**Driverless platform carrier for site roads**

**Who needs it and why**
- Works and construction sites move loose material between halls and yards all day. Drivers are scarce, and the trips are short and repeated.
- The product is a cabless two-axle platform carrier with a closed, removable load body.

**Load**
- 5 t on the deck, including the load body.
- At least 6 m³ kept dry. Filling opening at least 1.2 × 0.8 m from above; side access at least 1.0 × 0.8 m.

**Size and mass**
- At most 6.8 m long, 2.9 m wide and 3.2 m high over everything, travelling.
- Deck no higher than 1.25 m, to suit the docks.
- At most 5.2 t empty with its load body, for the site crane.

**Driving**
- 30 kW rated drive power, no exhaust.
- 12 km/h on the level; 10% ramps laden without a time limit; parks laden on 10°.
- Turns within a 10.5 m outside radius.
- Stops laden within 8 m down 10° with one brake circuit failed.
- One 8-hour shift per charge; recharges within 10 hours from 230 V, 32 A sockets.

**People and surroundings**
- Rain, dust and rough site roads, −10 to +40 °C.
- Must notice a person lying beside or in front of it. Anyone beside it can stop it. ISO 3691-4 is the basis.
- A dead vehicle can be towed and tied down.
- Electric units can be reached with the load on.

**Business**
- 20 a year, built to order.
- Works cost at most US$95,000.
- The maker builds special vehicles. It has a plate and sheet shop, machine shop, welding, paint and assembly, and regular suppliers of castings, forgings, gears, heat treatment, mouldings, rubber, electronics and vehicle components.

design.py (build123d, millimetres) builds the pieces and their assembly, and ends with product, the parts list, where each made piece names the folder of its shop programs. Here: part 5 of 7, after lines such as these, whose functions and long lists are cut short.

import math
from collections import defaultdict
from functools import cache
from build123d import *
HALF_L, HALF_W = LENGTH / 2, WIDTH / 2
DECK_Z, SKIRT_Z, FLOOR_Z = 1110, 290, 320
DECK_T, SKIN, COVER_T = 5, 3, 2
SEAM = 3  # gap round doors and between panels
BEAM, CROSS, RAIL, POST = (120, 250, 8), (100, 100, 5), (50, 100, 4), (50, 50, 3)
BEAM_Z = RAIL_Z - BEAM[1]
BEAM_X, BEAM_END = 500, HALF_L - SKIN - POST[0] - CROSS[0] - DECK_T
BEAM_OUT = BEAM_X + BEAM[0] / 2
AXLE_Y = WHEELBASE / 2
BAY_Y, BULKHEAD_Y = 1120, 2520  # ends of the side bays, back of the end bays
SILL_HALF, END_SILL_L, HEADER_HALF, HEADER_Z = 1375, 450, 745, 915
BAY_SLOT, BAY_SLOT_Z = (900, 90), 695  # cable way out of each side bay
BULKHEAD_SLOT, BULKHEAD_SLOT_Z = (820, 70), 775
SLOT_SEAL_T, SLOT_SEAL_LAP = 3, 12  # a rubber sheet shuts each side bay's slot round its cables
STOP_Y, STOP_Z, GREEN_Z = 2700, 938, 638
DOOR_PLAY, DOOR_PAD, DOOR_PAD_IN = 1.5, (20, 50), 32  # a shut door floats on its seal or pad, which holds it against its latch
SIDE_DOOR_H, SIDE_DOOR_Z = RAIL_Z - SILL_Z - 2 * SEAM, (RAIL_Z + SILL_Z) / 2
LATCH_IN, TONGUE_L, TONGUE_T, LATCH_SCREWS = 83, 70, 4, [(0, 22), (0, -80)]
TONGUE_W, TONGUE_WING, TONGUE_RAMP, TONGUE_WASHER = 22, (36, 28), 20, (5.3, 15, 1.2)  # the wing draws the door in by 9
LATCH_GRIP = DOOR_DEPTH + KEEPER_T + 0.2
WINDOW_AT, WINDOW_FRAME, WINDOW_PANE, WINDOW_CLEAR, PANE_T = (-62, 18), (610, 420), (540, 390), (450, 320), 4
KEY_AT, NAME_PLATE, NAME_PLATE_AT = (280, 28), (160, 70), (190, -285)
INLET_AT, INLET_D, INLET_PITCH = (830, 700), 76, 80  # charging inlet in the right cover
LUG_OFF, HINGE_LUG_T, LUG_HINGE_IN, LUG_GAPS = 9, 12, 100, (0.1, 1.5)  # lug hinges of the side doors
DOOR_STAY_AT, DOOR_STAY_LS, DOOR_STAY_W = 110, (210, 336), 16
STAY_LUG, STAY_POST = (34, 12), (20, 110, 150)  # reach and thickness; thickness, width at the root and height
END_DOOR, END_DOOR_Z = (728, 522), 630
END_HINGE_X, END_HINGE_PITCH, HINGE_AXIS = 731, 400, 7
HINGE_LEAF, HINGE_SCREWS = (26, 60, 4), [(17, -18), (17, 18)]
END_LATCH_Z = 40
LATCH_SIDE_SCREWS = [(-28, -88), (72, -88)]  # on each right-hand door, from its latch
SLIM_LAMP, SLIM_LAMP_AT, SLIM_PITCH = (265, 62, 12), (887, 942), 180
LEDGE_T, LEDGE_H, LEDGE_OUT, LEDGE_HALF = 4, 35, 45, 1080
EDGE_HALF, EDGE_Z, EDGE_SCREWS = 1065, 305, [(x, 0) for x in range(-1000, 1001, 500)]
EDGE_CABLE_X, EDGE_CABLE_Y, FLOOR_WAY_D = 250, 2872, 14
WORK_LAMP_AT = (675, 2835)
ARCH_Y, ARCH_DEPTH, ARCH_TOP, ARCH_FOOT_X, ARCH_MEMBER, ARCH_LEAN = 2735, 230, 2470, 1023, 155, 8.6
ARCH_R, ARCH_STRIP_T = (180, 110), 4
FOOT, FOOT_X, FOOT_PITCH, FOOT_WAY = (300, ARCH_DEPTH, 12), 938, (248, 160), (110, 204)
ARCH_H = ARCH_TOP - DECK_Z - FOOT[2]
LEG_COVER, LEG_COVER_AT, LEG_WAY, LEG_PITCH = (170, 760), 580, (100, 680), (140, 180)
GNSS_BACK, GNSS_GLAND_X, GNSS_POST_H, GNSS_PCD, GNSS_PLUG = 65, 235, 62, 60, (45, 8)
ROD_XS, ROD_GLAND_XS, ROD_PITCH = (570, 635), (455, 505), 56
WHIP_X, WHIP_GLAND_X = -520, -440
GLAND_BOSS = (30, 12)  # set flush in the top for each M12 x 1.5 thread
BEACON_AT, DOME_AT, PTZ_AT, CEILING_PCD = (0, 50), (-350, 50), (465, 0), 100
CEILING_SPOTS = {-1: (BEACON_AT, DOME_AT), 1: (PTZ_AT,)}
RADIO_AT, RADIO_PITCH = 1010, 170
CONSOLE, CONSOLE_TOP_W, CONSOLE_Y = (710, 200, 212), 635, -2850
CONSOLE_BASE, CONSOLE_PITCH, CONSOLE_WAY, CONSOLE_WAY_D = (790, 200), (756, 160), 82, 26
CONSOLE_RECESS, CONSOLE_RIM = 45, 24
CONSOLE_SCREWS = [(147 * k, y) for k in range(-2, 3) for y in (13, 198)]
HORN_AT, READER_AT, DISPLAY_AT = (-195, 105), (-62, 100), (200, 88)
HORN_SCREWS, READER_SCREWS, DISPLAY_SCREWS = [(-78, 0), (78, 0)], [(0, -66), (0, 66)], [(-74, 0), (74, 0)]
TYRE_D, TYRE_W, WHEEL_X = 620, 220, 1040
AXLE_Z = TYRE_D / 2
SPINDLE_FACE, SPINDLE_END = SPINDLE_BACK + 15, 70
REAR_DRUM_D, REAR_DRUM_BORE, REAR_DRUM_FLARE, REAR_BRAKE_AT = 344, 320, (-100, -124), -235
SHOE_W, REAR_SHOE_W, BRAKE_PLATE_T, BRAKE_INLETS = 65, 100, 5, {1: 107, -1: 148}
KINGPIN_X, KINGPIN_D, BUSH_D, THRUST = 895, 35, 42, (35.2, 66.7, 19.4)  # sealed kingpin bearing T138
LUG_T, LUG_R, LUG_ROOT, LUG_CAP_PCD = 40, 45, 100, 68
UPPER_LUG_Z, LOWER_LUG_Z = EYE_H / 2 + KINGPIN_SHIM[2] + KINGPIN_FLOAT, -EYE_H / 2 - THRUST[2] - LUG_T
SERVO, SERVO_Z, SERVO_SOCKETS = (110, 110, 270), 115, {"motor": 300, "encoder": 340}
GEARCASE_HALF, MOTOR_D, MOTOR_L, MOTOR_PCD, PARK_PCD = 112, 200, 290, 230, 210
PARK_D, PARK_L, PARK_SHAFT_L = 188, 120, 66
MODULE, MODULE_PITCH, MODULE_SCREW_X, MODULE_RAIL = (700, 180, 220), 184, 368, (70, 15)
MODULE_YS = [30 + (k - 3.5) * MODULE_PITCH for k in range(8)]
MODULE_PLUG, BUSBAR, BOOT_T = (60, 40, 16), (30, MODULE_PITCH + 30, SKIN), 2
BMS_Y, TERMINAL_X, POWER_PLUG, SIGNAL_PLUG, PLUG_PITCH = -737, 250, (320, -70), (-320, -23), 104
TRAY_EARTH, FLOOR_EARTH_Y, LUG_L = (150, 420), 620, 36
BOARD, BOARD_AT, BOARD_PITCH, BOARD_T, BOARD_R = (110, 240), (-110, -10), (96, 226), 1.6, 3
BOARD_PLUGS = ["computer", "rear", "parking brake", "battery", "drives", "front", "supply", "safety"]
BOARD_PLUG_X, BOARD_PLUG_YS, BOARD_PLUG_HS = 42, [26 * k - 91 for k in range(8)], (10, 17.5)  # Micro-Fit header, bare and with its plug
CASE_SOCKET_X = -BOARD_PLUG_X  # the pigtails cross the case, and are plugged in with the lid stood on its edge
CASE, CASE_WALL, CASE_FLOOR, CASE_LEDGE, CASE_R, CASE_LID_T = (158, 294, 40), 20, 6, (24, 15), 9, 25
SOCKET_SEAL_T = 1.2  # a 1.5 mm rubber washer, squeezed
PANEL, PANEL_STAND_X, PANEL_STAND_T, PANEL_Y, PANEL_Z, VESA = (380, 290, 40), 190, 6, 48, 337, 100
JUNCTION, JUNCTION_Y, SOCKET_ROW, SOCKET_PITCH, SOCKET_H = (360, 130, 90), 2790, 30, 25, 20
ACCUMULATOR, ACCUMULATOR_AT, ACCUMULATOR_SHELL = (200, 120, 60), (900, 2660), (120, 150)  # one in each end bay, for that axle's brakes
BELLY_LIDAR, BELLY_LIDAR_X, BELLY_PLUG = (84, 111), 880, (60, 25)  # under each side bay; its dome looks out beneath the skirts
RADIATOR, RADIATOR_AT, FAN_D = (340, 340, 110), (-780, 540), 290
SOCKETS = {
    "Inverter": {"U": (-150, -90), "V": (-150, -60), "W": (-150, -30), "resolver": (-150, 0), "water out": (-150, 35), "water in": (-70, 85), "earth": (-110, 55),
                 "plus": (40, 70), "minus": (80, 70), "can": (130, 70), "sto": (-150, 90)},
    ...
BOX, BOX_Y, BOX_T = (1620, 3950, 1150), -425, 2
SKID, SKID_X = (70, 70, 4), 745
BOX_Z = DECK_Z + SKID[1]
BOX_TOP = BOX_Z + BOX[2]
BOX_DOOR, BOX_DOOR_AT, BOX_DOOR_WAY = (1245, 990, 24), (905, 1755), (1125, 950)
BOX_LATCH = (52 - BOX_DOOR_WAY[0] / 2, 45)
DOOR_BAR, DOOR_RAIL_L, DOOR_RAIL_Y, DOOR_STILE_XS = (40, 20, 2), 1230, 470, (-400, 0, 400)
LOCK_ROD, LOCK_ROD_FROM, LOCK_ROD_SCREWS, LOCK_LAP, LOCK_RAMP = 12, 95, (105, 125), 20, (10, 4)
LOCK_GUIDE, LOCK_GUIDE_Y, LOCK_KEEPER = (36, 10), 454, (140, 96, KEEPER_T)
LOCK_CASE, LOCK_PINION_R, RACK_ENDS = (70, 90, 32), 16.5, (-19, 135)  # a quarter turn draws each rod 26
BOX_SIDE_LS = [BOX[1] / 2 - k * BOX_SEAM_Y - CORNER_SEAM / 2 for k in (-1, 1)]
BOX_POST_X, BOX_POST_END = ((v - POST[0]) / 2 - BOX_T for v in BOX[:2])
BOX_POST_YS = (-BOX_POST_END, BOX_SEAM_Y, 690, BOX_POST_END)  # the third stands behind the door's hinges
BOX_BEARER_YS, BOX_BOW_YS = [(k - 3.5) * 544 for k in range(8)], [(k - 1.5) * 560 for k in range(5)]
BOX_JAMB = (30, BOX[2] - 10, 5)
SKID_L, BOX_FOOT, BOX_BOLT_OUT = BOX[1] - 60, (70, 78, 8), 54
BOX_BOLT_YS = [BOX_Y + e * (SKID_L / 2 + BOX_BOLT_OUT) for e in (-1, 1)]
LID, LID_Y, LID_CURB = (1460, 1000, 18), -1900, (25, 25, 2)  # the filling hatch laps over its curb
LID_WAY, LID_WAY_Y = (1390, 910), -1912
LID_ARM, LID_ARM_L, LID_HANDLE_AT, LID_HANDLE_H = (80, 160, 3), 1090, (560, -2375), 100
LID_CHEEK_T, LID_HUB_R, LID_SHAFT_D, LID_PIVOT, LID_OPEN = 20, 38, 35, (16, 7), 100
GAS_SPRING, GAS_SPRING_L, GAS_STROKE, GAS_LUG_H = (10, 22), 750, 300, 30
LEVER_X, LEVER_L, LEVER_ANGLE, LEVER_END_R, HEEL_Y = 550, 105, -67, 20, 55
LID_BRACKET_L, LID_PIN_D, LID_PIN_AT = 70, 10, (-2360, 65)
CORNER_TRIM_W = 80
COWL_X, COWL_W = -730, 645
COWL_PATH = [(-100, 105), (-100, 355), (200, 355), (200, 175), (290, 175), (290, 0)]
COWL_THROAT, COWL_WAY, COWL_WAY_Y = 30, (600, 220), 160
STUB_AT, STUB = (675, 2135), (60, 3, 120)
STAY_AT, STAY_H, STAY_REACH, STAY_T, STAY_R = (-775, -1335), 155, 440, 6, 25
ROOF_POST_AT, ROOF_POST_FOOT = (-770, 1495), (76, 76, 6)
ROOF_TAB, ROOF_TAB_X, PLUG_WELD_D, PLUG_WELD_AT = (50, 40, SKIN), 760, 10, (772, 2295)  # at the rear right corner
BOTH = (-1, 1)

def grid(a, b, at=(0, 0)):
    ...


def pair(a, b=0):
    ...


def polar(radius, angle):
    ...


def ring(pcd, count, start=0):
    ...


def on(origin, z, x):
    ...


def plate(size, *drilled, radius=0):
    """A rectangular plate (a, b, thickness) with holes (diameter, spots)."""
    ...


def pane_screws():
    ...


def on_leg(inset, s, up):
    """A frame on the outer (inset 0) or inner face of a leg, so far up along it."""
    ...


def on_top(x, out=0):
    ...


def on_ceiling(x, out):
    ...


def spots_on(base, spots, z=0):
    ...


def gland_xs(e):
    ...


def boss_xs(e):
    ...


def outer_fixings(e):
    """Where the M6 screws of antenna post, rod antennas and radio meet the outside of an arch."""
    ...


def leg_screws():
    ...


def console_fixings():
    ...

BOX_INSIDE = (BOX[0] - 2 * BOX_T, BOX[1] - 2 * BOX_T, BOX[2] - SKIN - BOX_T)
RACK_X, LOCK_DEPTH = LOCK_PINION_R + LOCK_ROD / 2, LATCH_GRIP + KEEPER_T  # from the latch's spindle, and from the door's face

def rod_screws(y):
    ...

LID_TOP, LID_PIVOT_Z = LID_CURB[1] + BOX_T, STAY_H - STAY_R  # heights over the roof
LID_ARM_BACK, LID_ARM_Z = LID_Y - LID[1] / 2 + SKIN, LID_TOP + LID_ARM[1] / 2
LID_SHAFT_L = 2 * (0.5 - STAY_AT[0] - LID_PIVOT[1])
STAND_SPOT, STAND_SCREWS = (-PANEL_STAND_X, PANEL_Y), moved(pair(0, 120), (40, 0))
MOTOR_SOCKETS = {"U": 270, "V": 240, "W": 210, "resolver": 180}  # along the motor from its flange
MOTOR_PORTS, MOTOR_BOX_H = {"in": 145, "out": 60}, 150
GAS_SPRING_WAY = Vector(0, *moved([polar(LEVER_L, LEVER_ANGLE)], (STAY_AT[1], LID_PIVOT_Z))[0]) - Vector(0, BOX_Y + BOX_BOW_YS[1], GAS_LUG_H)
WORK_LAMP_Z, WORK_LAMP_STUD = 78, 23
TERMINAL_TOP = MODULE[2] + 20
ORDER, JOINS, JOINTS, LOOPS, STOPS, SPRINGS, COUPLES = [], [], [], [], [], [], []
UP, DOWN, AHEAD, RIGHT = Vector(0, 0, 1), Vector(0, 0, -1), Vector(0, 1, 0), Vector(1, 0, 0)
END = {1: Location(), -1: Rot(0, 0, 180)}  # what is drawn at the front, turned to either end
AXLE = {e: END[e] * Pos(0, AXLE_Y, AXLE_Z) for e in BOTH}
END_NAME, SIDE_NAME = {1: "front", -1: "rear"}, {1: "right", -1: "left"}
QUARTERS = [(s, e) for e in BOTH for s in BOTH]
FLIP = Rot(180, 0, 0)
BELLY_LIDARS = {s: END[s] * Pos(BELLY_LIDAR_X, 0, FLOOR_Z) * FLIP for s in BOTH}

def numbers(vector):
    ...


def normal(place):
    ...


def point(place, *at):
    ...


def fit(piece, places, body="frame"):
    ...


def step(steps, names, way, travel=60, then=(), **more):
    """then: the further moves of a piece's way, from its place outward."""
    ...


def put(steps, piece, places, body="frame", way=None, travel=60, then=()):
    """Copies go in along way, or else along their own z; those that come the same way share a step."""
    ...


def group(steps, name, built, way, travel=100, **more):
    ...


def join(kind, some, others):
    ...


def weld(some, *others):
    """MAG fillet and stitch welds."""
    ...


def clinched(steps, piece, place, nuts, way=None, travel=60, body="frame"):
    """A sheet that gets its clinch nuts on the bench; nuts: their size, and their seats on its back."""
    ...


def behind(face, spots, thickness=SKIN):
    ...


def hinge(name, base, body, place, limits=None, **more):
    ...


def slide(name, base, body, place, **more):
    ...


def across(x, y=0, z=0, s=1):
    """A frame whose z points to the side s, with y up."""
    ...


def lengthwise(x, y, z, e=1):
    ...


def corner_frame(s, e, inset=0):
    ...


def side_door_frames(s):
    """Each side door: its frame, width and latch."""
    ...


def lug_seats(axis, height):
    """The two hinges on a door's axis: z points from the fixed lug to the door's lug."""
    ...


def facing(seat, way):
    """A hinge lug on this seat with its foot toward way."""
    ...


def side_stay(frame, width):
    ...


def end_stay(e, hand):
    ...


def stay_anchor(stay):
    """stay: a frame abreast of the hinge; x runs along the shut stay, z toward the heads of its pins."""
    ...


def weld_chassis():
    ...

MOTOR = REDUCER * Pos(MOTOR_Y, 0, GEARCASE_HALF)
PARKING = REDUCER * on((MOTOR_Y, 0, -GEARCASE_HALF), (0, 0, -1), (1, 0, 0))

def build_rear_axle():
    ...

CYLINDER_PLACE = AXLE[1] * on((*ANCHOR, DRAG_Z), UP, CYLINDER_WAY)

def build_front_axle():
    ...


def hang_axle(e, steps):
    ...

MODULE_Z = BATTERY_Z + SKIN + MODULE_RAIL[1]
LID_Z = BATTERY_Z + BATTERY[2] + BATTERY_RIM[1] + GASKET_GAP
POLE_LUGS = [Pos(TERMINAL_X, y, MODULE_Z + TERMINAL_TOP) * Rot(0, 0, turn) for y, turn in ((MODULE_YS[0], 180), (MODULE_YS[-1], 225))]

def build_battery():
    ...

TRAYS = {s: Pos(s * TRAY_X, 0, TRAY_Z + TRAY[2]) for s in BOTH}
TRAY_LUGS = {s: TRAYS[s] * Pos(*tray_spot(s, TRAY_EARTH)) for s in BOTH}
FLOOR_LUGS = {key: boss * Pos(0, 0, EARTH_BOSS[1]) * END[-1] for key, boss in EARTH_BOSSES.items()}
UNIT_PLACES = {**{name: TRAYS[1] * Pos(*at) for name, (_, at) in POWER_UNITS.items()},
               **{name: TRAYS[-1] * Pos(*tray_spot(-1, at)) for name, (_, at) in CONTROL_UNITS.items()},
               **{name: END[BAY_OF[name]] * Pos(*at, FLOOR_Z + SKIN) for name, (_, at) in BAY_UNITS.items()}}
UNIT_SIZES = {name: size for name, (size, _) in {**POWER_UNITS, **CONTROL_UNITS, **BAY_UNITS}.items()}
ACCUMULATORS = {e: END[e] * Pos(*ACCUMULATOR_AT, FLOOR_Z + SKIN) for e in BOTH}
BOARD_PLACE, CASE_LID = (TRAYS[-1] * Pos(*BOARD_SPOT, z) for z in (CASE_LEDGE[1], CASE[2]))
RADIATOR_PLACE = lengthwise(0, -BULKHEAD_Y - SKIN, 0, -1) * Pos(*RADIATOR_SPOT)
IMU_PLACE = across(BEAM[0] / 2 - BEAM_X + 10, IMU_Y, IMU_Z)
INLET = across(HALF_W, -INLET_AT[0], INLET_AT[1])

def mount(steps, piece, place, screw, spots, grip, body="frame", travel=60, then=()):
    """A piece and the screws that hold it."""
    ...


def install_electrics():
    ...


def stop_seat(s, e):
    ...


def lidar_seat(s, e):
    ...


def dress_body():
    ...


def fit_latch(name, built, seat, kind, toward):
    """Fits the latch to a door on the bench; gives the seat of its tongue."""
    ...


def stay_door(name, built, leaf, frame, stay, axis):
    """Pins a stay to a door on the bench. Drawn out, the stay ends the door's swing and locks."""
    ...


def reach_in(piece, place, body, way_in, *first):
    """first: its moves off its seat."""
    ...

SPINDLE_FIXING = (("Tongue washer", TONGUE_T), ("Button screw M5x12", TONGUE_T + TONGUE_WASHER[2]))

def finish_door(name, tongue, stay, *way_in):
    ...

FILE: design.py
def hang_on_lugs(name, built, leaf, axis, height, foot, lug="Door lug"):
    seats = lug_seats(axis, height)
    for seat, gap in zip(seats, LUG_GAPS):
        weld(leaf, put(built, lug, facing(seat, foot) * Pos(0, 0, gap), name, way=-foot))
    return seats


def hang_doors():
    for s in BOTH:
        for (frame, width, latch), size, kind in zip(side_door_frames(s), ("wide", "narrow"), ("Swing latch", "Flush latch")):
            name, built, glazed = f"{SIDE_NAME[s]} {size} door", [], (s, size) == (-1, "wide")
            leaf = put(built, "Window door" if glazed else f"{size.capitalize()} door", frame, name)
            axis = frame * Pos(LUG_OFF - width / 2 - SEAM, 0, LUG_OFF)
            seats = hang_on_lugs(name, built, leaf, axis, SIDE_DOOR_H, -normal(frame))
            if glazed:
                window = frame * Pos(*WINDOW_AT)
                weld(clinched(built, "Window frame", window, [(5, behind(window, pane_screws(), 0))], body=name), leaf)
                mount(built, "Window pane", window * Pos(0, 0, SKIN), "Button screw M5x10", pane_screws(), PANE_T, name)
                put(built, "Key switch", frame * Pos(*KEY_AT), name)
                put(built, "Panel nut", frame * Pos(*KEY_AT, -COVER_T) * FLIP, name)
                join("glue", put(built, "Name plate", frame * Pos(*NAME_PLATE_AT), name), leaf)
            stay = side_stay(frame, width)
            stay_door(name, built, leaf, frame, stay, Pos(axis.position) * FLIP)
            tongue = fit_latch(name, built, frame * Pos(*latch), kind, 1)
            join("glue", put(built, f"{size.capitalize()} door seal", behind(frame, [(0, 0)], COVER_T), name), leaf)
            group(ORDER, name, built, normal(frame), turn={"at": point(axis), "axis": numbers(DOWN), "angle": 90})
            put(ORDER, "Hinge pin", seats, travel=25)
            y = math.copysign(350, tongue.position.Y)
            finish_door(name, tongue, stay, (s * 1105, y, BAY_SLOT_Z), (s * BEAM_X, y, BAY_SLOT_Z), (s * BEAM_X, y, 100))
    for e in BOTH:
        for hand in BOTH:
            name, built, end = f"{END_NAME[e]} {SIDE_NAME[-hand * e]} door", [], lengthwise(0, e * HALF_L, END_DOOR_Z, e)
            frame = end * Pos(hand * (END_DOOR[0] + SEAM) / 2, 0)
            leaf = put(built, f"{SIDE_NAME[hand].capitalize()} end door", frame, name)
            pins = [end * Pos(hand * END_HINGE_X, k * END_HINGE_PITCH / 2) for k in BOTH]
            for pin in pins:
                step(built, fit("Hinge door leaf", pin * END[-hand], name) + fit("Hinge post leaf", pin * END[hand]), normal(end))
                put(built, "Button screw M5x16", spots_on(pin * END[-hand], HINGE_SCREWS, HINGE_LEAF[2]), name, travel=20)
                put(built, "Locknut M5", [p * FLIP for p in spots_on(pin * END[-hand], HINGE_SCREWS, -COVER_T)], name, travel=25)
            axis = on(point(pins[0], 0, 0, HINGE_AXIS), UP * hand, RIGHT)
            stay, latch = end_stay(e, hand), frame * Pos(-hand * (END_DOOR[0] / 2 - LATCH_IN), END_LATCH_Z)
            stay_door(name, built, leaf, frame, stay, axis)
            tongue = fit_latch(name, built, latch, "Flush latch", -hand)
            if hand > 0:
                put(built, "Button screw M5x10", spots_on(latch, LATCH_SIDE_SCREWS), name, travel=20)
                put(built, "Locknut M5", behind(latch, LATCH_SIDE_SCREWS, COVER_T), name, travel=25)
            join("glue", put(built, "End door seal", behind(frame, [(0, 0)], COVER_T), name), leaf)
            group(ORDER, name, built, normal(end))
            put(ORDER, "Button screw M5x10", [p for pin in pins for p in spots_on(pin * END[hand], HINGE_SCREWS, HINGE_LEAF[2])], travel=20)
            level = BULKHEAD_SLOT_Z - hand * TONGUE_WING[1] / 3
            finish_door(name, tongue, stay, *[(tongue.position.X, e * y, z) for y, z in ((2700, level), (2400, level), (2400, 100))])


ARCHES = {e: lengthwise(0, e * ARCH_Y, DECK_Z + FOOT[2], e) for e in BOTH}


def build_arch(e):
    steps, arch, name = [], ARCHES[e], END_NAME[e].capitalize()
    first = put(steps, "Arch face", arch * Pos(0, 0, -ARCH_DEPTH / 2))
    within = lambda seats: [arch * seat * Pos(0, 0, -ARCH_STRIP_T) * FLIP for seat in seats]
    on_legs = [p for s in BOTH for p in spots_on(on_leg(ARCH_MEMBER, s, LEG_COVER_AT), leg_screws())]
    overhead = [p for at in CEILING_SPOTS[e] for p in spots_on(on_ceiling(*at), ring(CEILING_PCD, 3))]
    strips = clinched(steps, f"{name} outer strip", arch, [(6, within(outer_fixings(e)))], travel=250)
    weld(put(steps, "Gland boss", [arch * on_top(x) * Pos(0, 0, -GLAND_BOSS[1]) for x in boss_xs(e)]), strips)
    strips += clinched(steps, f"{name} inner strip", arch, [(6, within(on_legs)), (5, within(overhead))], travel=250)
    faces = first + put(steps, "Arch face", arch * Pos(0, 0, ARCH_DEPTH / 2 - SKIN))
    feet = [END[e] * Pos(s * FOOT_X, ARCH_Y, DECK_Z) for s in BOTH]
    weld(faces, strips, put(steps, "Arch foot", feet, way=DOWN))
    put(ORDER, "Arch grommet", [foot * Pos(0, FOOT_PITCH[1] / 2) for foot in feet])
    group(ORDER, f"{END_NAME[e]} arch", steps, UP)
    put(ORDER, "Hex bolt M16x35", [p for foot in feet for p in spots_on(foot, grid(*FOOT_PITCH), FOOT[2])], travel=40)
    for s in BOTH:
        mount(ORDER, "Leg cover", arch * on_leg(ARCH_MEMBER, s, LEG_COVER_AT), "Button screw M6x12", leg_screws(), COVER_T)
    post = arch * on_top(0, -e * GNSS_BACK)
    mount(ORDER, "Antenna post", post, "Cap screw M6x16", ring(GNSS_PCD, 3, 90), 8)
    put(ORDER, "Satellite antenna", post * Pos(0, 0, GNSS_POST_H))
    put(ORDER, "Cable gland", [arch * on_top(x) for x in gland_xs(e)])
    if e < 0:
        put(ORDER, "Whip antenna", arch * on_top(WHIP_X))
        for x in ROD_XS:
            mount(ORDER, "Rod antenna", arch * on_top(x), "Cap screw M6x16", pair(0, ROD_PITCH), 6)
    else:
        mount(ORDER, "Radio", arch * on_leg(0, 1, RADIO_AT), "Cap screw M6x12", pair(0, RADIO_PITCH), 4)
    for at, parts in ((BEACON_AT, ("Beacon base", "Beacon lens")), (DOME_AT, ("Dome camera",))) if e < 0 else ((PTZ_AT, ("Pan-tilt camera", "Pan-tilt head")),):
        seat = arch * on_ceiling(*at)
        step(ORDER, [name for part in parts for name in fit(part, seat)], DOWN)
        put(ORDER, "Button screw M5x12", spots_on(seat, ring(CEILING_PCD, 3), 5), travel=110 if at == DOME_AT else 14)


CONSOLE_FRONT = lengthwise(0, CONSOLE_Y, DECK_Z + SKIN, -1)


def build_console():
    steps, front, foot = [], CONSOLE_FRONT, Pos(0, CONSOLE_Y + CONSOLE[1] / 2, DECK_Z)
    base = put(steps, "Console base", foot)
    panel = front * Pos(0, 0, -CONSOLE_RECESS)
    walls = clinched(steps, "Console panel", panel * Pos(0, 0, -SKIN), [(4, behind(panel, console_fixings()))], UP)
    walls += put(steps, "Console back", front * Pos(0, 0, -CONSOLE[1]), way=UP)
    walls += clinched(steps, "Console front", front * Pos(0, 0, -SKIN), [(5, behind(front, CONSOLE_SCREWS))], UP)
    weld(walls, base, put(steps, "Console hood", front * Pos(0, 0, -CONSOLE[1] / 2), way=UP, travel=230))
    mount(steps, "Horn", panel * Pos(*HORN_AT), "Button screw M4x8", HORN_SCREWS, 3)
    mount(steps, "Card reader", panel * Pos(*READER_AT), "Button screw M4x8", READER_SCREWS, 3)
    display = panel * Pos(*DISPLAY_AT)
    step(steps, fit("Display", display) + fit("Display screen", display), normal(front))
    put(steps, "Button screw M4x8", spots_on(display, DISPLAY_SCREWS, 3))
    mount(steps, "Console pane", front, "Button screw M5x10", CONSOLE_SCREWS, PANE_T)
    group(ORDER, "console", steps, UP)
    put(ORDER, "Deck grommet", foot * Pos(0, CONSOLE_WAY, SKIN), way=DOWN, travel=330, then=[AHEAD * 250, DOWN * 700])
    put(ORDER, "Button screw M5x10", spots_on(foot, grid(*CONSOLE_PITCH), SKIN), travel=30)


def fit_gas_spring(built, s):
    """Pins it to its lever; gives its two parts, and the seat of its pin on the roof."""
    tube, length = f"{SIDE_NAME[s]} gas spring", GAS_SPRING_WAY.length
    anchor = on((s * (LEVER_X + LID_CHEEK_T / 2), BOX_Y + BOX_BOW_YS[1], BOX_TOP + GAS_LUG_H), RIGHT * s, GAS_SPRING_WAY)
    unit = fit("Gas spring tube", anchor, tube) + fit("Gas spring rod", anchor, f"{tube} rod")
    step(built, unit, normal(anchor))
    put(built, "Hinge pin", anchor * Pos(length, 0), "hatch", travel=35)
    hinge(tube, "frame", tube, anchor)
    slide(f"{tube} stroke", tube, f"{tube} rod", anchor * across(length / 2, 0, DOOR_STAY_W / 2))
    LOOPS.append({"between": [f"{tube} rod", "hatch"], "at": point(anchor, length, 0, DOOR_STAY_W / 2), "axis": numbers(RIGHT)})
    return unit, anchor


def hang_hatch(box_steps, roof):
    """The lid is of aluminium, 18 kg; a pin through its bracket keeps it shut."""
    name, built, half = "hatch", [], LID[0] / 2
    over = lambda x, y, z, s=1: across(x, y, BOX_TOP + z, s)
    pivot = lambda x, s=1: over(x, STAY_AT[1], LID_PIVOT_Z, s)
    curb = LID_CURB[0] / 2
    curbs = put(box_steps, "Long curb", [over(-LID_WAY[0] / 2 - 2 * curb, LID_WAY_Y + e * (LID_WAY[1] / 2 + curb), curb) for e in BOTH], way=UP)
    weld(put(box_steps, "Short curb", [lengthwise(s * (LID_WAY[0] / 2 + curb), LID_WAY_Y - LID_WAY[1] / 2, BOX_TOP + curb) for s in BOTH], way=UP), curbs, roof)
    weld(curbs, roof)
    bracket_x = -half - 5 - RAIL[0] / 2
    for piece, places in (("Lid stay", [over(s * (STAY_AT[0] + STAY_T / 2) - STAY_T / 2, STAY_AT[1], 0) for s in BOTH]),
                          ("Lid bracket", lengthwise(bracket_x, LID_PIN_AT[0] - LID_BRACKET_L / 2, BOX_TOP + RAIL[1] / 2))):
        weld(put(box_steps, piece, places, way=UP), roof)
    lid = put(built, "Box lid", Pos(0, LID_Y, BOX_TOP + LID_TOP), name)
    place = lengthwise(LID_ARM[0] / 2 - half, LID_ARM_BACK, BOX_TOP + LID_ARM_Z)
    arm = put(built, "Lid arm", place, name, way=UP)
    weld(put(built, "Arm cap", [place * FLIP, place * Pos(0, 0, LID_ARM_L)], name), arm)
    shaft = put(built, "Lid shaft", pivot(-LID_SHAFT_L / 2), name, travel=LID_SHAFT_L)
    levers = [put(built, "Lid lever", pivot(s * LEVER_X - LID_CHEEK_T / 2), name, travel=LID_SHAFT_L) for s in BOTH]
    cheek = put(built, "Lid cheek", pivot(half), name)
    weld(shaft, arm, cheek, *levers)
    weld(lid, arm, cheek, put(built, "Lid handle", Pos(*LID_HANDLE_AT, BOX_TOP + LID_TOP), name))
    units, anchors = zip(*[fit_gas_spring(built, s) for s in BOTH])
    weld(put(box_steps, "Roof lug", [facing(anchor * FLIP, DOWN) for anchor in anchors], way=UP), roof)
    hinge(name, "frame", name, pivot(0, -1), (0, LID_OPEN), after={"hatch pin": 80}, holds_by=units[0])
    STOPS.append({"joint": name, "at": LID_OPEN, "between": levers[0] + roof})
    group(ORDER, name, built, UP, 200)
    put(ORDER, "Lid pivot", [pivot(s * LID_SHAFT_L / 2, s) for s in BOTH], name)
    put(ORDER, "Hinge pin", list(anchors))
    pin = over(bracket_x - RAIL[0] / 2, *LID_PIN_AT, -1)
    put(ORDER, "Lock pin", pin, "hatch pin", travel=80)
    slide("hatch pin", "frame", "hatch pin", pin, range=[0, 80], loose=True)


def fit_rod_lock(name, built, leaf, frame):
    """Frames the box's door, and fits its latch and rod gear on the bench; gives the place and the body of each rod."""
    inward, seat, level, rods = -normal(frame), frame * Pos(*BOX_LATCH), -BOX_T - DOOR_BAR[1] / 2, {}
    stiles = put(built, "Door stile", [frame * Pos(x, DOOR_BAR[0] / 2 - DOOR_RAIL_Y, level) * Rot(-90, 0, 0) for x in DOOR_STILE_XS], name, way=inward)
    weld(leaf, stiles)
    for k, which in ((1, "Upper"), (-1, "Lower")):
        place = seat * on((-k * RACK_X, 0, -LOCK_DEPTH), (-k, 0, 0), (0, k, 0))
        rods[f"{which} lock rod"] = place, f"{which.lower()} lock rod"
        rail = put(built, "Door rail", frame * on((-DOOR_RAIL_L / 2, k * DOOR_RAIL_Y, level), (1, 0, 0), (0, 1, 0)), name, way=inward)
        guide = facing(place * across(LOCK_GUIDE_Y - k * BOX_LATCH[1], LOCK_ROD / 2), -inward)
        weld(rail, leaf, stiles, put(built, "Rod guide", guide, name, way=inward))
    latch = f"{name} latch"
    housing, handle = fit("Swing latch", seat, name), fit("Swing latch lever", seat, latch)
    step(built, housing + handle, -inward)
    hinge(latch, name, latch, seat, (0, 90), holds_by=handle + housing)
    pinion, racks = fit("Rod gear pinion", seat, latch), []
    for place, body in rods.values():
        racks += fit("Rod gear rack", place, body)
        slide(body, name, body, place * across(0, -LOCK_ROD / 2))
        COUPLES.append({"follows": body, "drive": latch, "ratio": -round(math.radians(LOCK_PINION_R), 3), "between": racks[-1:] + pinion, "unit": True})
    step(built, fit("Rod gear case", seat, name) + pinion + racks, inward)
    put(built, "Button screw M4x12", behind(seat, LATCH_SCREWS, BOX_T + 4), name)
    for piece, z in SPINDLE_FIXING:
        put(built, piece, behind(seat, [(0, 0)], LATCH_GRIP + z), latch)
    return rods

def load_box():
    """Gives the skids that the box stands on."""
    steps, middle = [], BOX_Z + SKIN + BOX_INSIDE[2] / 2
    skid_z, back, front = DECK_Z + SKID[1] / 2, BOX_Y - BOX[1] / 2, BOX_Y + BOX[1] / 2
    floor = put(steps, "Box floor", Pos(0, BOX_Y, BOX_Z))
    skids = put(steps, "Box skid", [lengthwise(s * SKID_X, back + 30, skid_z) for s in BOTH], way=DOWN)
    weld(skids, floor, put(steps, "Box bearer", [across(SKID[0] / 2 - SKID_X, BOX_Y + y, skid_z) for y in BOX_BEARER_YS], way=DOWN))
    for skid, s in zip(skids, BOTH):
        weld(put(steps, "Box foot", [Pos(s * SKID_X, BOX_Y + e * (SKID_L + BOX_FOOT[1]) / 2, DECK_Z) * END[e] for e in BOTH], way=DOWN), [skid])
    posts = {s: put(steps, "Box post", [Pos(s * BOX_POST_X, BOX_Y + y, BOX_Z + SKIN) for y in BOX_POST_YS]) for s in BOTH}
    weld(posts[-1] + posts[1], floor)
    stub_end = put(steps, "Box stub end", lengthwise(0, back + BOX_T, middle, -1))
    weld(stub_end, [posts[s][0] for s in BOTH], floor, put(steps, "Pipe stub", lengthwise(STUB_AT[0], back, STUB_AT[1], -1)))
    front_end = put(steps, "Box end", lengthwise(0, front - BOX_T, middle))
    weld(front_end, [posts[s][-1] for s in BOTH], floor)
    sides = {s: put(steps, "Box side" if s > 0 else "Box door side", across(s * BOX_INSIDE[0] / 2, front - BOX_SIDE_LS[1] / 2, middle, s)) for s in BOTH}
    rear_sides = {s: put(steps, "Box rear side", across(s * BOX_INSIDE[0] / 2, back + BOX_SIDE_LS[0] / 2, middle, s)) for s in BOTH}
    keeper_y = BOX_Y + BOX_POST_END - (POST[0] + LOCK_KEEPER[0]) / 2
    keepers = put(steps, "Rod keeper", [across(-BOX_INSIDE[0] / 2, keeper_y, middle + k * (BOX_INSIDE[2] - LOCK_KEEPER[1]) / 2) for k in BOTH], then=[UP * BOX[2]])
    built = []
    roof = put(built, "Box roof", Pos(0, BOX_Y, BOX_TOP - BOX_T))
    weld(put(built, "Roof bow", [across(1 - BOX_INSIDE[0] / 2, BOX_Y + y, BOX_TOP - BOX_T - POST[1] / 2) for y in BOX_BOW_YS], way=DOWN), roof)
    group(steps, "box roof", built, UP)
    for s in BOTH:
        weld(sides[s], posts[s][1:], floor, roof)
        weld(rear_sides[s], posts[s][:2], floor, roof, put(steps, "Corner trim", across(s * BOX[0] / 2, back + CORNER_TRIM_W / 2, middle, s)))
    weld(roof, stub_end, front_end, put(steps, "Roof tab", Pos(ROOF_TAB_X, back, BOX_TOP)))
    for keeper, sheet in zip(keepers, (floor, roof)):
        weld([keeper], sheet, sides[-1], posts[-1][-1:])
    cowl_sides = put(steps, "Cowl side", [across(x, 0, BOX_TOP) for x in (COWL_X, COWL_X + COWL_W - BOX_T)], way=UP)
    throat = put(steps, "Cowl throat", lengthwise(COWL_X + COWL_W / 2, COWL_THROAT, BOX_TOP + COWL_PATH[0][1] / 2), way=UP)
    weld(cowl_sides, roof, throat, put(steps, "Cowl", across(COWL_X + COWL_W / 2, 0, BOX_TOP), way=UP, travel=400))
    foot = put(steps, "Post foot", Pos(*ROOF_POST_AT, BOX_TOP))
    weld(foot, roof, put(steps, "Roof post", Pos(*ROOF_POST_AT, BOX_TOP + ROOF_POST_FOOT[2])))
    name, built, frame = "box door", [], across(-BOX[0] / 2 - BOX_DOOR[2], *BOX_DOOR_AT, -1)
    axis = frame * Pos(BOX_DOOR[0] / 2 + LUG_OFF, 0, LUG_OFF + BOX_JAMB[2] - BOX_DOOR[2])
    leaf = put(built, "Box door", frame, name)
    seats = hang_on_lugs(name, built, leaf, axis, BOX_DOOR[1], AHEAD, "Box door lug")
    jamb = put(steps, "Box jamb", frame * Pos((BOX_DOOR[0] + BOX_JAMB[0]) / 2 + 1, 0, -BOX_DOOR[2]))
    weld(jamb, sides[-1], put(steps, "Box post lug", [facing(seat, RIGHT) * Pos(0, 0, -HINGE_LUG_T) for seat in seats], way=-RIGHT))
    weld(put(steps, "Box sill", frame * Pos(0, -(BOX_DOOR[1] + BOX_JAMB[0]) / 2 - SEAM, -BOX_DOOR[2])), sides[-1])
    stay = on((STAY_POST[0] / 2 - BOX_INSIDE[0] / 2, axis.position.Y, BOX_TOP - BOX_T - STAY_POST[2]), DOWN, AHEAD)
    weld(put(steps, "Stay post", stay_anchor(stay), way=DOWN, travel=200, then=[RIGHT * -200]), sides[-1], roof)
    rods = fit_rod_lock(name, built, leaf, frame)
    stay_door(name, built, leaf, frame, stay, Pos(axis.position))
    group(ORDER, "payload box", steps, UP, 1500)
    bolts = [Pos(s * SKID_X, y, DECK_Z + BOX_FOOT[2]) for s in BOTH for y in BOX_BOLT_YS]
    put(ORDER, "Hex bolt M16x35", bolts, travel=45)
    put(ORDER, "Locknut M16", [p * FLIP * Pos(0, 0, BOX_FOOT[2] + DECK_T) for p in bolts], travel=900)
    join("glue", put(ORDER, "Box door pad", frame * Pos(DOOR_PAD_IN - BOX_DOOR[0] / 2, BOX_LATCH[1], -BOX_DOOR[2])), sides[-1])
    group(ORDER, name, built, -RIGHT)
    put(ORDER, "Hinge pin", seats, travel=25)
    way_in = [(0, LID_WAY_Y, BOX_TOP + z) for z in (-550, 700)]
    for piece, (place, body) in rods.items():
        reach_in(piece, place, body, way_in, Plane(place).x_dir * -45, RIGHT * 60)
        for screw in rod_screws(LOCK_ROD):
            reach_in("Black screw M6x20", place * screw, body, way_in, RIGHT * 60)
    reach_in("Hinge pin", stay_anchor(stay), "frame", way_in, DOWN * 35)
    hang_hatch(steps, roof)
    return skids


def lay_out():
    """Screws in tapped holes and clinch nuts get medium threadlocker; hub caps and drive flanges get anaerobic flange sealant, and the door's pane is bedded in silicone."""
    weld_chassis()
    hang_axle(1, build_front_axle())
    hang_axle(-1, build_rear_axle())
    build_battery()
    install_electrics()
    dress_body()
    hang_doors()
    for s, floor in zip(BOTH, ("Bay floor-1", "Bay floor-2")):
        place = across(s * (BEAM_OUT - SLOT_SEAL_T / 2) - SLOT_SEAL_T / 2, 0, BAY_SLOT_Z)
        join("glue", put(ORDER, f"{SIDE_NAME[s].capitalize()} slot seal", place, way=RIGHT * -s, travel=20, then=[DOWN * 600]), [floor])
    for e in BOTH:
        build_arch(e)
    build_console()
    return load_box()


# ================================================================ cables, hoses and brake lines
BEND_DIAMETERS = 3.5
POWER, SIGNAL, COOLANT, EARTH, BRAKE_HOSE = "#f06a12 rubber", "black rubber", "#27415f rubber", "#8fb81e rubber", "#3a3c3e rubber"
CROSS_Z, AHEAD_Z, ASTERN_Z = 675, 700, 724  # levels in the slots of the side bays
RUNG_Z, LOOP_Z, HOSE_Z = BEAM_Z + 10, 610, 715
CABLES = []


def cable(d, finish, *route):
    """Straight runs with rounded corners; a body's name holds for the points after it."""
    body, owners, points = "frame", [], []
    for item in route:
        if isinstance(item, str):
            body = item
        else:
            owners.append(body)
            points.append(Vector(*item))
    ways = [(b - a).normalized() for a, b in zip(points, points[1:])]
    through = [(owners[0], points[0], ways[0])]
    for owner, corner, before, after in zip(owners[1:], points[1:], ways, ways[1:]):
        reach = max(d, BEND_DIAMETERS * d * math.tan(math.radians(before.get_angle(after)) / 2))
        through += [(owner, corner - before * reach, before), (owner, corner + after * reach, after)]
    through.append((body, points[-1], ways[-1]))
    CABLES.append({"d": d, "finish": finish, "through": [[owner, numbers(at), numbers(way)] for owner, at, way in through]})


def socket(unit, name):
    return point(UNIT_PLACES[unit], *SOCKETS[unit][name], UNIT_SIZES[unit][2] + SOCKET_H)


def board_plug(name):
    return point(CASE_LID, CASE_SOCKET_X, BOARD_PLUG_YS[BOARD_PLUGS.index(name)], CASE_LID_T + SOCKET_H)


def accumulator_port(e, name):
    return point(ACCUMULATORS[e], *SOCKETS["Brake accumulator"][name], ACCUMULATOR[2] + SOCKET_H)


def junction_socket(e, row, k):
    return [k * SOCKET_PITCH, e * (JUNCTION_Y + row * SOCKET_ROW), FLOOR_Z + SKIN + JUNCTION[2] + SOCKET_H]


def rise(plug, z):
    return [plug, (*plug[:2], z)]


def drop(plug, z):
    return rise(plug, z)[::-1]


def jumper(d, finish, a, b, z):
    cable(d, finish, *rise(a, z), *drop(b, z))


def to_lane(plug, lane, e, z=None):
    """Out of a side bay and up onto the rungs, heading for the end e."""
    z = z or (AHEAD_Z if e > 0 else ASTERN_Z)
    return [*rise(plug, z), (lane, plug[1], z), (lane, e * 600, z), (lane, e * 730, RUNG_Z)]


def bay_to_bay(left, right, z):
    """A lead through both slots, over the battery."""
    cable(7, SIGNAL, *rise(left, z), (-BEAM_X, left[1], z), (BEAM_X, right[1], z), *drop(right, z))


def from_lane(lane, e, plug, z, y=2600):
    """Through the bulkhead, and down onto a socket in the end bay."""
    return [(lane, e * y, RUNG_Z), (lane, e * y, z), *drop(plug, z)]


def to_accumulator(lane, e, name):
    port = accumulator_port(e, name)
    return from_lane(lane, e, port, CROSS_Z, abs(port[1]))


def slack_loop(e, body, plug):
    """From a lane past the plug, and back in a loop that follows the suspension."""
    x, y, _ = plug
    return [(x, y + e * 170, RUNG_Z), body, (x, y + e * 170, LOOP_Z), *drop(plug, LOOP_Z)]


def wire_battery():
    top, manager_y, manager_z = MODULE_Z + TERMINAL_TOP, BMS_Y - 14, MODULE_Z + 150
    (power_x, power_y), (signal_x, signal_y) = POWER_PLUG, SIGNAL_PLUG
    first, last = (point(lug, 0, LUG_L, 6.5) for lug in POLE_LUGS)
    cable(12, POWER, first, *drop((TERMINAL_X, manager_y, manager_z), first[2]))
    cable(12, POWER, *rise((power_x, manager_y, manager_z), top), (power_x, power_y - 40, top))
    cable(12, POWER, last, (power_x, last[1] + last[0] - power_x, last[2]), (power_x, power_y + 40, top))
    jumper(5, SIGNAL, (signal_x, manager_y, manager_z), (signal_x, signal_y, LID_Z + SKIN + SOCKET_SEAL_T - 8), top - 6)
    level, half = MODULE_Z + MODULE[2] + MODULE_PLUG[2] / 2, MODULE_PLUG[1] / 2
    for x, finish in ((-15, SIGNAL), (15, POWER)):  # the cell monitors' bus and the heaters' supply, from module to module
        cable(6, finish, *rise((x, BMS_Y, manager_z), level), (x, MODULE_YS[0] - half, level))
        for a, b in zip(MODULE_YS, MODULE_YS[1:]):
            cable(6, finish, (x, a + half, level), (x, b - half, level))
    lid_top = LID_Z + SKIN + 18
    for pole in ("battery plus", "battery minus"):
        plug = socket("Distribution box", pole)
        jumper(14, POWER, (power_x, plug[1], lid_top), plug, CROSS_Z)
    jumper(7, SIGNAL, (signal_x, signal_y, LID_Z + SKIN + SOCKET_H), board_plug("battery"), CROSS_Z)


def wire_side_bays():
    box = "Distribution box"
    for d, finish, name, unit, far in ((14, POWER, "plus", "Inverter", "plus"), (14, POWER, "minus", "Inverter", "minus"), (7, SIGNAL, "can", "Inverter", "can"),
                                       (10, POWER, "converter", "Converter", "in"), (10, POWER, "steering", "Steering drive", "in")):
        jumper(d, finish, socket(box, name), socket(unit, far), 580)
    jumper(7, SIGNAL, socket(box, "converter can"), socket("Converter", "can"), 560)
    jumper(7, SIGNAL, socket(box, "steering can"), socket("Steering drive", "can"), 600)
    jumper(7, SIGNAL, socket("Converter", "steering"), socket("Steering drive", "24 V"), 545)
    for d, finish, name, up in ((14, POWER, "charge", 0), (6, SIGNAL, "pilot", 22)):
        plug, z = socket("Converter", name), INLET_AT[1] + up
        cable(d, finish, point(INLET, 0, up, -60), point(INLET, 0, up, -115), (HALF_W - 115, plug[1] - 110, z), *drop(plug, z))
    for name, unit, far, z in (("inverter", "Inverter", "sto", CROSS_Z + 13), ("steering", "Steering drive", "sto", CROSS_Z), ("interlock", "Converter", "interlock", CROSS_Z)):
        bay_to_bay(socket("Safety controller", name), socket(unit, far), z)
    jumper(10, SIGNAL, socket("Converter", "24 V"), board_plug("supply"), CROSS_Z)
    plug, far = socket("Converter", "computer"), socket("Computer", "supply")
    cable(8, SIGNAL, *rise(plug, CROSS_Z), (far[0], plug[1], CROSS_Z), *drop(far, CROSS_Z))
    for y in BOARD_PLUG_YS:
        back = point(CASE_LID, CASE_SOCKET_X, y, CASE_LID_T + SOCKET_SEAL_T - 8)
        header, plug = (point(BOARD_PLACE, BOARD_PLUG_X, y, BOARD_T + h) for h in BOARD_PLUG_HS)
        jumper(3, SIGNAL, header, back, (plug[2] + back[2]) / 2)  # single wires, side by side
    jumper(7, SIGNAL, socket(box, "control"), board_plug("drives"), CROSS_Z)
    jumper(7, SIGNAL, socket(box, "coils"), socket("Safety controller", "coils"), CROSS_Z - 14)
    jumper(7, SIGNAL, socket("Computer", "board"), board_plug("computer"), 510)
    jumper(7, SIGNAL, socket("Safety controller", "board"), board_plug("safety"), 510)
    jumper(7, SIGNAL, socket("Computer", "navigation"), socket("Navigation unit", "computer"), 510)
    back = point(TRAYS[-1], *STAND_SPOT, PANEL_Z)
    plug = socket("Computer", "panel")
    cable(7, SIGNAL, *rise(plug, back[2]), (plug[0], *back[1:]), back)
    key = side_door_frames(-1)[0][0] * Pos(*KEY_AT)
    inside = point(key, 0, 0, -62)
    to_key = lambda by: ["left wide door", (inside[0], 380, 430 - by), (inside[0], inside[1] - by, 430 - by), point(key, by, 0, -62), point(key, by, 0, -38)]
    cable(5, SIGNAL, *rise(socket("Safety controller", "key"), 540), (-960, 420, 540), *to_key(-3))
    lane = -260  # its second pole works the main relay
    cable(5, SIGNAL, *from_lane(lane, 1, socket("Buffer battery", "key"), 715)[::-1], *to_lane((-900, 430, 520), lane, 1, CROSS_Z)[::-1], (-960, 430, 520), *to_key(3))
    plug, imu = socket("Navigation unit", "inertial"), point(IMU_PLACE, 0, 0, 40)
    cable(6, SIGNAL, *rise(plug, CROSS_Z), (-250, plug[1], CROSS_Z), (-250, imu[1], CROSS_Z), (-250, *imu[1:]), imu)


def wire_earths():
    """The trays stand on rubber and the motor on rubber-bushed springs, so each has its own strap."""
    end = lambda lug, beyond=0: point(lug, 0, LUG_L + beyond, 4.5)
    for s in BOTH:
        cable(7, EARTH, end(TRAY_LUGS[s]), end(TRAY_LUGS[s], 40), end(FLOOR_LUGS[s, 1], 40), end(FLOOR_LUGS[s, 1]))
    core, lug = point(INLET, 0, -22, -60), FLOOR_LUGS[1, -1]
    foot = end(lug, 60)
    cable(7, EARTH, core, (foot[0], *core[1:]), (foot[0], core[1], foot[2] + 120), foot, end(lug))
    plug = point(MOTOR, 0, MOTOR_D / 2, 120)
    cable(8, EARTH, *to_lane(socket("Inverter", "earth"), plug[0], -1), *slack_loop(-1, "rear axle", plug))


def wire_axles():
    for name, along in MOTOR_SOCKETS.items():
        plug = point(MOTOR, 0, MOTOR_BOX_H, along)
        cable(*((8, SIGNAL) if name == "resolver" else (14, POWER)), *to_lane(socket("Inverter", name), plug[0], -1), *slack_loop(-1, "rear axle", plug))
    for name, along in SERVO_SOCKETS.items():
        plug = point(CYLINDER_PLACE, along, 0, SERVO_Z + SERVO[1] / 2 + 15)
        cable(*((8, SIGNAL) if name == "encoder" else (11, POWER)), *to_lane(socket("Steering drive", name), plug[0], 1), *slack_loop(1, "steering cylinder", plug))
    for s in BOTH:
        lane, y, sensor = s * 150, AXLE_Y + 140, point(AXLE[1], s * KINGPIN_X, 0, UPPER_LUG_Z + LUG_T + 36)
        cable(6, SIGNAL, *from_lane(lane, 1, junction_socket(1, -1, s), 500)[::-1], (lane, y + 90, RUNG_Z), (lane, y, HOSE_Z), (s * 760, y, HOSE_Z), f"{SIDE_NAME[s]} knuckle", *drop(sensor, 520))


def wire_brakes():
    safety, level = lambda name: socket("Safety controller", name), (AHEAD_Z + ASTERN_Z) / 2
    for start, along, z in ((board_plug("parking brake"), 40, CROSS_Z), (safety("parking brake"), 70, level)):
        plug = point(PARKING, 0, -PARK_D / 2, along)
        cable(7, SIGNAL, *to_lane(start, plug[0], -1, z), *slack_loop(-1, "rear axle", plug))
    x, y, z = point(PARKING, 0, -PARK_D / 2 - 40, PARK_L - 12)
    cable(7, SIGNAL, *from_lane(x - 60, -1, socket("Brake release", "cable"), 600)[::-1], (x - 60, y - 330, RUNG_Z), "rear axle", (x - 60, y - 170, z), (x - 60, y, z), (x, y, z))
    cable(6, SIGNAL, *to_lane(safety("release"), -250, -1, level), *from_lane(-250, -1, socket("Brake release", "switch"), 600))
    for e, z in zip(BOTH, (level, CROSS_Z + 13)):
        cable(7, SIGNAL, *to_lane(safety(f"{END_NAME[e]} valve"), -215, e, z), *to_accumulator(-215, e, "valve"))
    for name, lane, z in (("service", -90, 560), ("charge", 90, 584)):
        jumper(8, BRAKE_HOSE, socket("Brake unit", f"front {name}"), accumulator_port(1, name), 540)
        cable(8, BRAKE_HOSE, *from_lane(lane, 1, socket("Brake unit", f"rear {name}"), z, 2670)[::-1], *to_accumulator(lane, -1, name))
    for k, (s, e) in enumerate(QUARTERS):
        carrier, back = ("rear axle", WHEEL_X + REAR_BRAKE_AT) if e < 0 else (f"{SIDE_NAME[s]} knuckle", WHEEL_X + SPINDLE_FACE)
        line = to_accumulator(s * 50, e, SIDE_NAME[s])
        sensor = from_lane(s * (86 - 20 * e), 1, socket("Brake unit", f"sensor {k}"), 572 + 24 * k)
        for j, (d, finish, start) in enumerate(((8, BRAKE_HOSE, line), (5, SIGNAL, sensor))):
            lane, y, z = start[0][0], e * (AXLE_Y + 190) + 18 * j, AXLE_Z + 15 - 30 * j
            inlet = (s * back, e * (AXLE_Y + BRAKE_INLETS[e]), z)
            cable(d, finish, *start[::-1], (lane, y + math.copysign(70, start[0][1]), RUNG_Z), (lane, y, HOSE_Z - 16 * j), (s * 720, y, HOSE_Z - 16 * j),
                  carrier, (s * min(800, back - 45 - 20 * j), inlet[1], z), inlet)


def wire_belly_lidars():
    for s, place in BELLY_LIDARS.items():
        plug, far, x = point(place, -BELLY_PLUG[0], 0, BELLY_PLUG[1]), socket("Safety controller", f"{SIDE_NAME[s]} lidar"), s * (BEAM_OUT - 40)
        cable(6, SIGNAL, plug, (x, *plug[1:]), (x, far[1], 520), (x, far[1], CROSS_Z - 14), *drop(far, CROSS_Z - 14))


def pipe_coolant():
    """Pump, converter, inverter, motor, radiator and back."""
    inlet, outlet = (point(MOTOR, 0, MOTOR_D / 2 + 25, along) for along in MOTOR_PORTS.values())
    hot, cold, fan = (point(RADIATOR_PLACE, -RADIATOR[0] / 2, y, z) for y, z in ((120, 80), (20, 80), (-40, 22)))
    lane = (inlet[0] + outlet[0]) / 2
    cable(16, COOLANT, *to_lane(socket("Converter", "water in"), lane, -1), *from_lane(lane, -1, socket("Coolant pump", "out"), 560))
    jumper(16, COOLANT, socket("Converter", "water out"), socket("Inverter", "water in"), 600)
    cable(16, COOLANT, *to_lane(socket("Inverter", "water out"), inlet[0], -1), *slack_loop(-1, "rear axle", inlet))
    cable(16, COOLANT, "rear axle", *rise(outlet, LOOP_Z), (outlet[0], outlet[1] - 170, LOOP_Z), "frame", (outlet[0], -2000, RUNG_Z), (outlet[0], hot[1], RUNG_Z), (400, hot[1], hot[2]), hot)
    cable(16, COOLANT, cold, (cold[0] - 60, *cold[1:]), *drop(socket("Coolant pump", "in"), cold[2]))
    cable(6, SIGNAL, *rise(junction_socket(-1, 1, 1), fan[2]), (2.5 * SOCKET_PITCH, -JUNCTION_Y, fan[2]), (2.5 * SOCKET_PITCH, *fan[1:]), fan)
    jumper(6, SIGNAL, junction_socket(-1, -1, 6), socket("Coolant pump", "supply"), 475)


def wire_end(e):
    end, y = END_NAME[e], e * (JUNCTION_Y + SOCKET_ROW)
    links = [(8, socket("Computer", end)), (8, board_plug(end)), (8, socket("Safety controller", end))]
    for k, (d, plug) in enumerate(links):
        lane = -385 + 25 * k if e < 0 else -310 - 25 * k
        cable(d, SIGNAL, *to_lane(plug, lane, e), *from_lane(lane, e, junction_socket(e, -1, k - 6), 520 + 20 * k))
    for s in BOTH:
        devices = [corner_frame(s, e) * Pos(0, GREEN_Z, -36), lidar_seat(s, e) * Pos(0, -30, -12), stop_seat(s, e) * Pos(0, 0, -36),
                   lengthwise(s * SLIM_LAMP_AT[0], e * (HALF_L - 10), SLIM_LAMP_AT[1], e), Pos(s * WORK_LAMP_AT[0], e * WORK_LAMP_AT[1], DECK_Z - WORK_LAMP_STUD)]
        for k, back in enumerate(devices):
            x, z, lead_in = s * (BEAM_OUT + 25 + 9 * k), HEADER_Z + POST[1] + 12 + 8 * k, point(back, 0, 0, -78)  # over the bumper post
            down = [(x, y, lead_in[2])] if lead_in[2] < z else []
            cable(6, SIGNAL, *rise(junction_socket(e, 1, s * (6 - k)), z), (x, y, z), *down, lead_in, point(back))
    under = [(EDGE_CABLE_X, EDGE_CABLE_Y, 480), (EDGE_CABLE_X, EDGE_CABLE_Y, SKIRT_Z - 8), (EDGE_CABLE_X, HALF_L + 4, SKIRT_Z - 8), (EDGE_CABLE_X, HALF_L + 24, EDGE_Z), (EDGE_CABLE_X, HALF_L + LEDGE_OUT, EDGE_Z)]
    cable(5, SIGNAL, *rise(junction_socket(e, 1, 0), 480), *[point(END[e], *p) for p in under])


def wire_arch(e):
    """Up a hollow leg and along the top; points are across, up and outward in the arch."""
    middle, out = ARCH_H - ARCH_MEMBER / 2, FOOT_PITCH[1] / 2
    knee = ARCH_FOOT_X - ARCH_MEMBER / 2 - middle * math.tan(math.radians(ARCH_LEAN))
    gland = lambda x, up: [(x, middle, 0), (x, ARCH_H + up, 0)]
    hung = lambda x, z: [(x, middle, z), (x, ARCH_H - ARCH_MEMBER + 8, z)]
    antenna = [*gland(GNSS_GLAND_X, 48), *[(GNSS_PLUG[0], ARCH_H + up, -e * GNSS_BACK) for up in (48, GNSS_POST_H + GNSS_PLUG[1])]]
    ends = [antenna]
    if e < 0:
        ends += [[*gland(WHIP_GLAND_X, 44), (WHIP_X + 8, ARCH_H + 44, 0)], hung(*BEACON_AT), hung(*DOME_AT), [*gland(ROD_GLAND_XS[1], 44), (ROD_XS[0] - 16, ARCH_H + 44, 0)],
                 [*gland(ROD_GLAND_XS[0], 44), (ROD_XS[0], ARCH_H + 44, -45), (ROD_XS[1] - 13, ARCH_H + 44, -9)]]
    else:
        radio = on_leg(0, 1, RADIO_AT)
        ends += [hung(*PTZ_AT), [point(radio, 0, 0, -70), point(radio, 0, 0, -10)]]
    slots = (-3, -2, -1, 3, 4) if e < 0 else (-2, 2)
    for k, tail in enumerate(ends):
        leg = 1 if tail[0][0] > 0 else -1
        dx, dz = polar(9, 60 * k)
        x, z = leg * FOOT_X + dx, out + dz
        below = -80 - 9 * k
        along_top = [(at, middle, -12 * k - 14) for at in (leg * knee, tail[0][0] + leg * 60)] if tail[0][1] == middle else []
        inside = [(x, below, z), (x, 60, z), *along_top, *tail]
        route = [point(ARCHES[e], *p) for p in inside]
        s, level = -e * leg, route[0][2]
        if k:
            plug = junction_socket(e, -1, slots[k - 1])
            lane, start = plug[0] + 17, rise(plug, 860)
        else:
            lane = -310 if e < 0 else -385
            start = [*to_lane(socket("Navigation unit", END_NAME[e]), lane, e), (lane, e * 2700, RUNG_Z)]
        cable(5, SIGNAL, *start, *rise((lane, e * (HALF_L - 105), 930), level), (s * 760, e * (HALF_L - 90), level), (s * 860, route[0][1], level), *route)


def wire_console():
    for k, (x, up) in enumerate((HORN_AT, READER_AT, DISPLAY_AT)):
        back, way = point(CONSOLE_FRONT, x, up, -CONSOLE_RECESS - 12), (7 * k - 7, CONSOLE_Y + CONSOLE[1] / 2 + CONSOLE_WAY)
        cable(6, SIGNAL, *rise(junction_socket(-1, -1, k), 860), (*way, 960), (*way, back[2]), (x, back[1] + 70, back[2]), back)


@cache
def wiring():
    wire_battery()
    wire_side_bays()
    wire_earths()
    wire_axles()
    wire_brakes()
    wire_belly_lidars()
    pipe_coolant()
    for e in BOTH:
        wire_end(e)
        wire_arch(e)
    wire_console()
    cable(14, SIGNAL, *to_lane(socket("Converter", "buffer"), 290, 1), *from_lane(290, 1, socket("Buffer battery", "24 V"), 660))
    cable(10, SIGNAL, *to_lane(socket("Converter", "rear"), 135, -1), *from_lane(135, -1, junction_socket(-1, -1, 5), 520))
    cable(7, SIGNAL, *to_lane(socket("Safety controller", "brakes"), -285, 1, AHEAD_Z + 11), *from_lane(-285, 1, socket("Brake unit", "stop"), 705, 2700))
    jumper(10, SIGNAL, socket("Buffer battery", "front"), junction_socket(1, -1, -3), 600)
    jumper(12, SIGNAL, socket("Buffer battery", "brakes"), socket("Brake unit", "supply"), 690)
    jumper(7, SIGNAL, junction_socket(1, -1, 6), socket("Brake unit", "can"), 535)
    return CABLES


def slot_seal(s):
    """It has a hole for each cable that leaves the bay on the side s."""
    # a knife slits it from the edge to each hole, and the slits are glued behind the cables; they are left out
    x = s * (BEAM_OUT - SLOT_SEAL_T / 2)
    runs = [(lead["d"], Vector(a[1]), Vector(b[1])) for lead in wiring() for a, b in zip(lead["through"], lead["through"][1:])]
    crossings = [(d, a + (b - a) * ((x - a.X) / (b.X - a.X))) for d, a, b in runs if (a.X - x) * (b.X - x) < 0]
    drilled = [(d, [(round(p.Y, 1), round(p.Z - BAY_SLOT_Z, 1))]) for d, p in crossings if abs(p.Y) < BAY_Y and p.Z > FLOOR_Z]
    return plate((*[v + 2 * SLOT_SEAL_LAP for v in BAY_SLOT], SLOT_SEAL_T), *drilled, radius=20)


def make_left_slot_seal():
    return slot_seal(-1)


def make_right_slot_seal():
    return slot_seal(1)


# ================================================================ the product
MILD, S355, C45, CRMO = "mild steel S235", "structural steel S355", "steel C45", "alloy steel 42CrMo4"
YELLOW, SLATE, GREY, PALE, BLACK = "#f5b60f paint", "#464d52 paint", "#b4b6b6 paint", "#b9bbbe paint", "#1d1e20 paint"
ZINC, WHITE, ORANGE = "zinc steel", "#eeeeea plastic", "#f06a12 plastic"


def made(name, material, finish, **more):
    return {"folder": name.lower().replace(" ", "_"), "material": material, "finish": finish, **more}


def bought(name, material, finish, grams, **more):
    return {"bought": name, "material": material, "finish": finish, "grams": grams, **more}


def male(d, pitch, start, end, at=(0, 0)):
    return {"male": True, "d": d, "pitch": pitch, "from": [*at, start], "to": [*at, end]}


def female(d, pitch, start, end, at=(0, 0)):
    return {**male(d, pitch, start, end, at), "male": False}
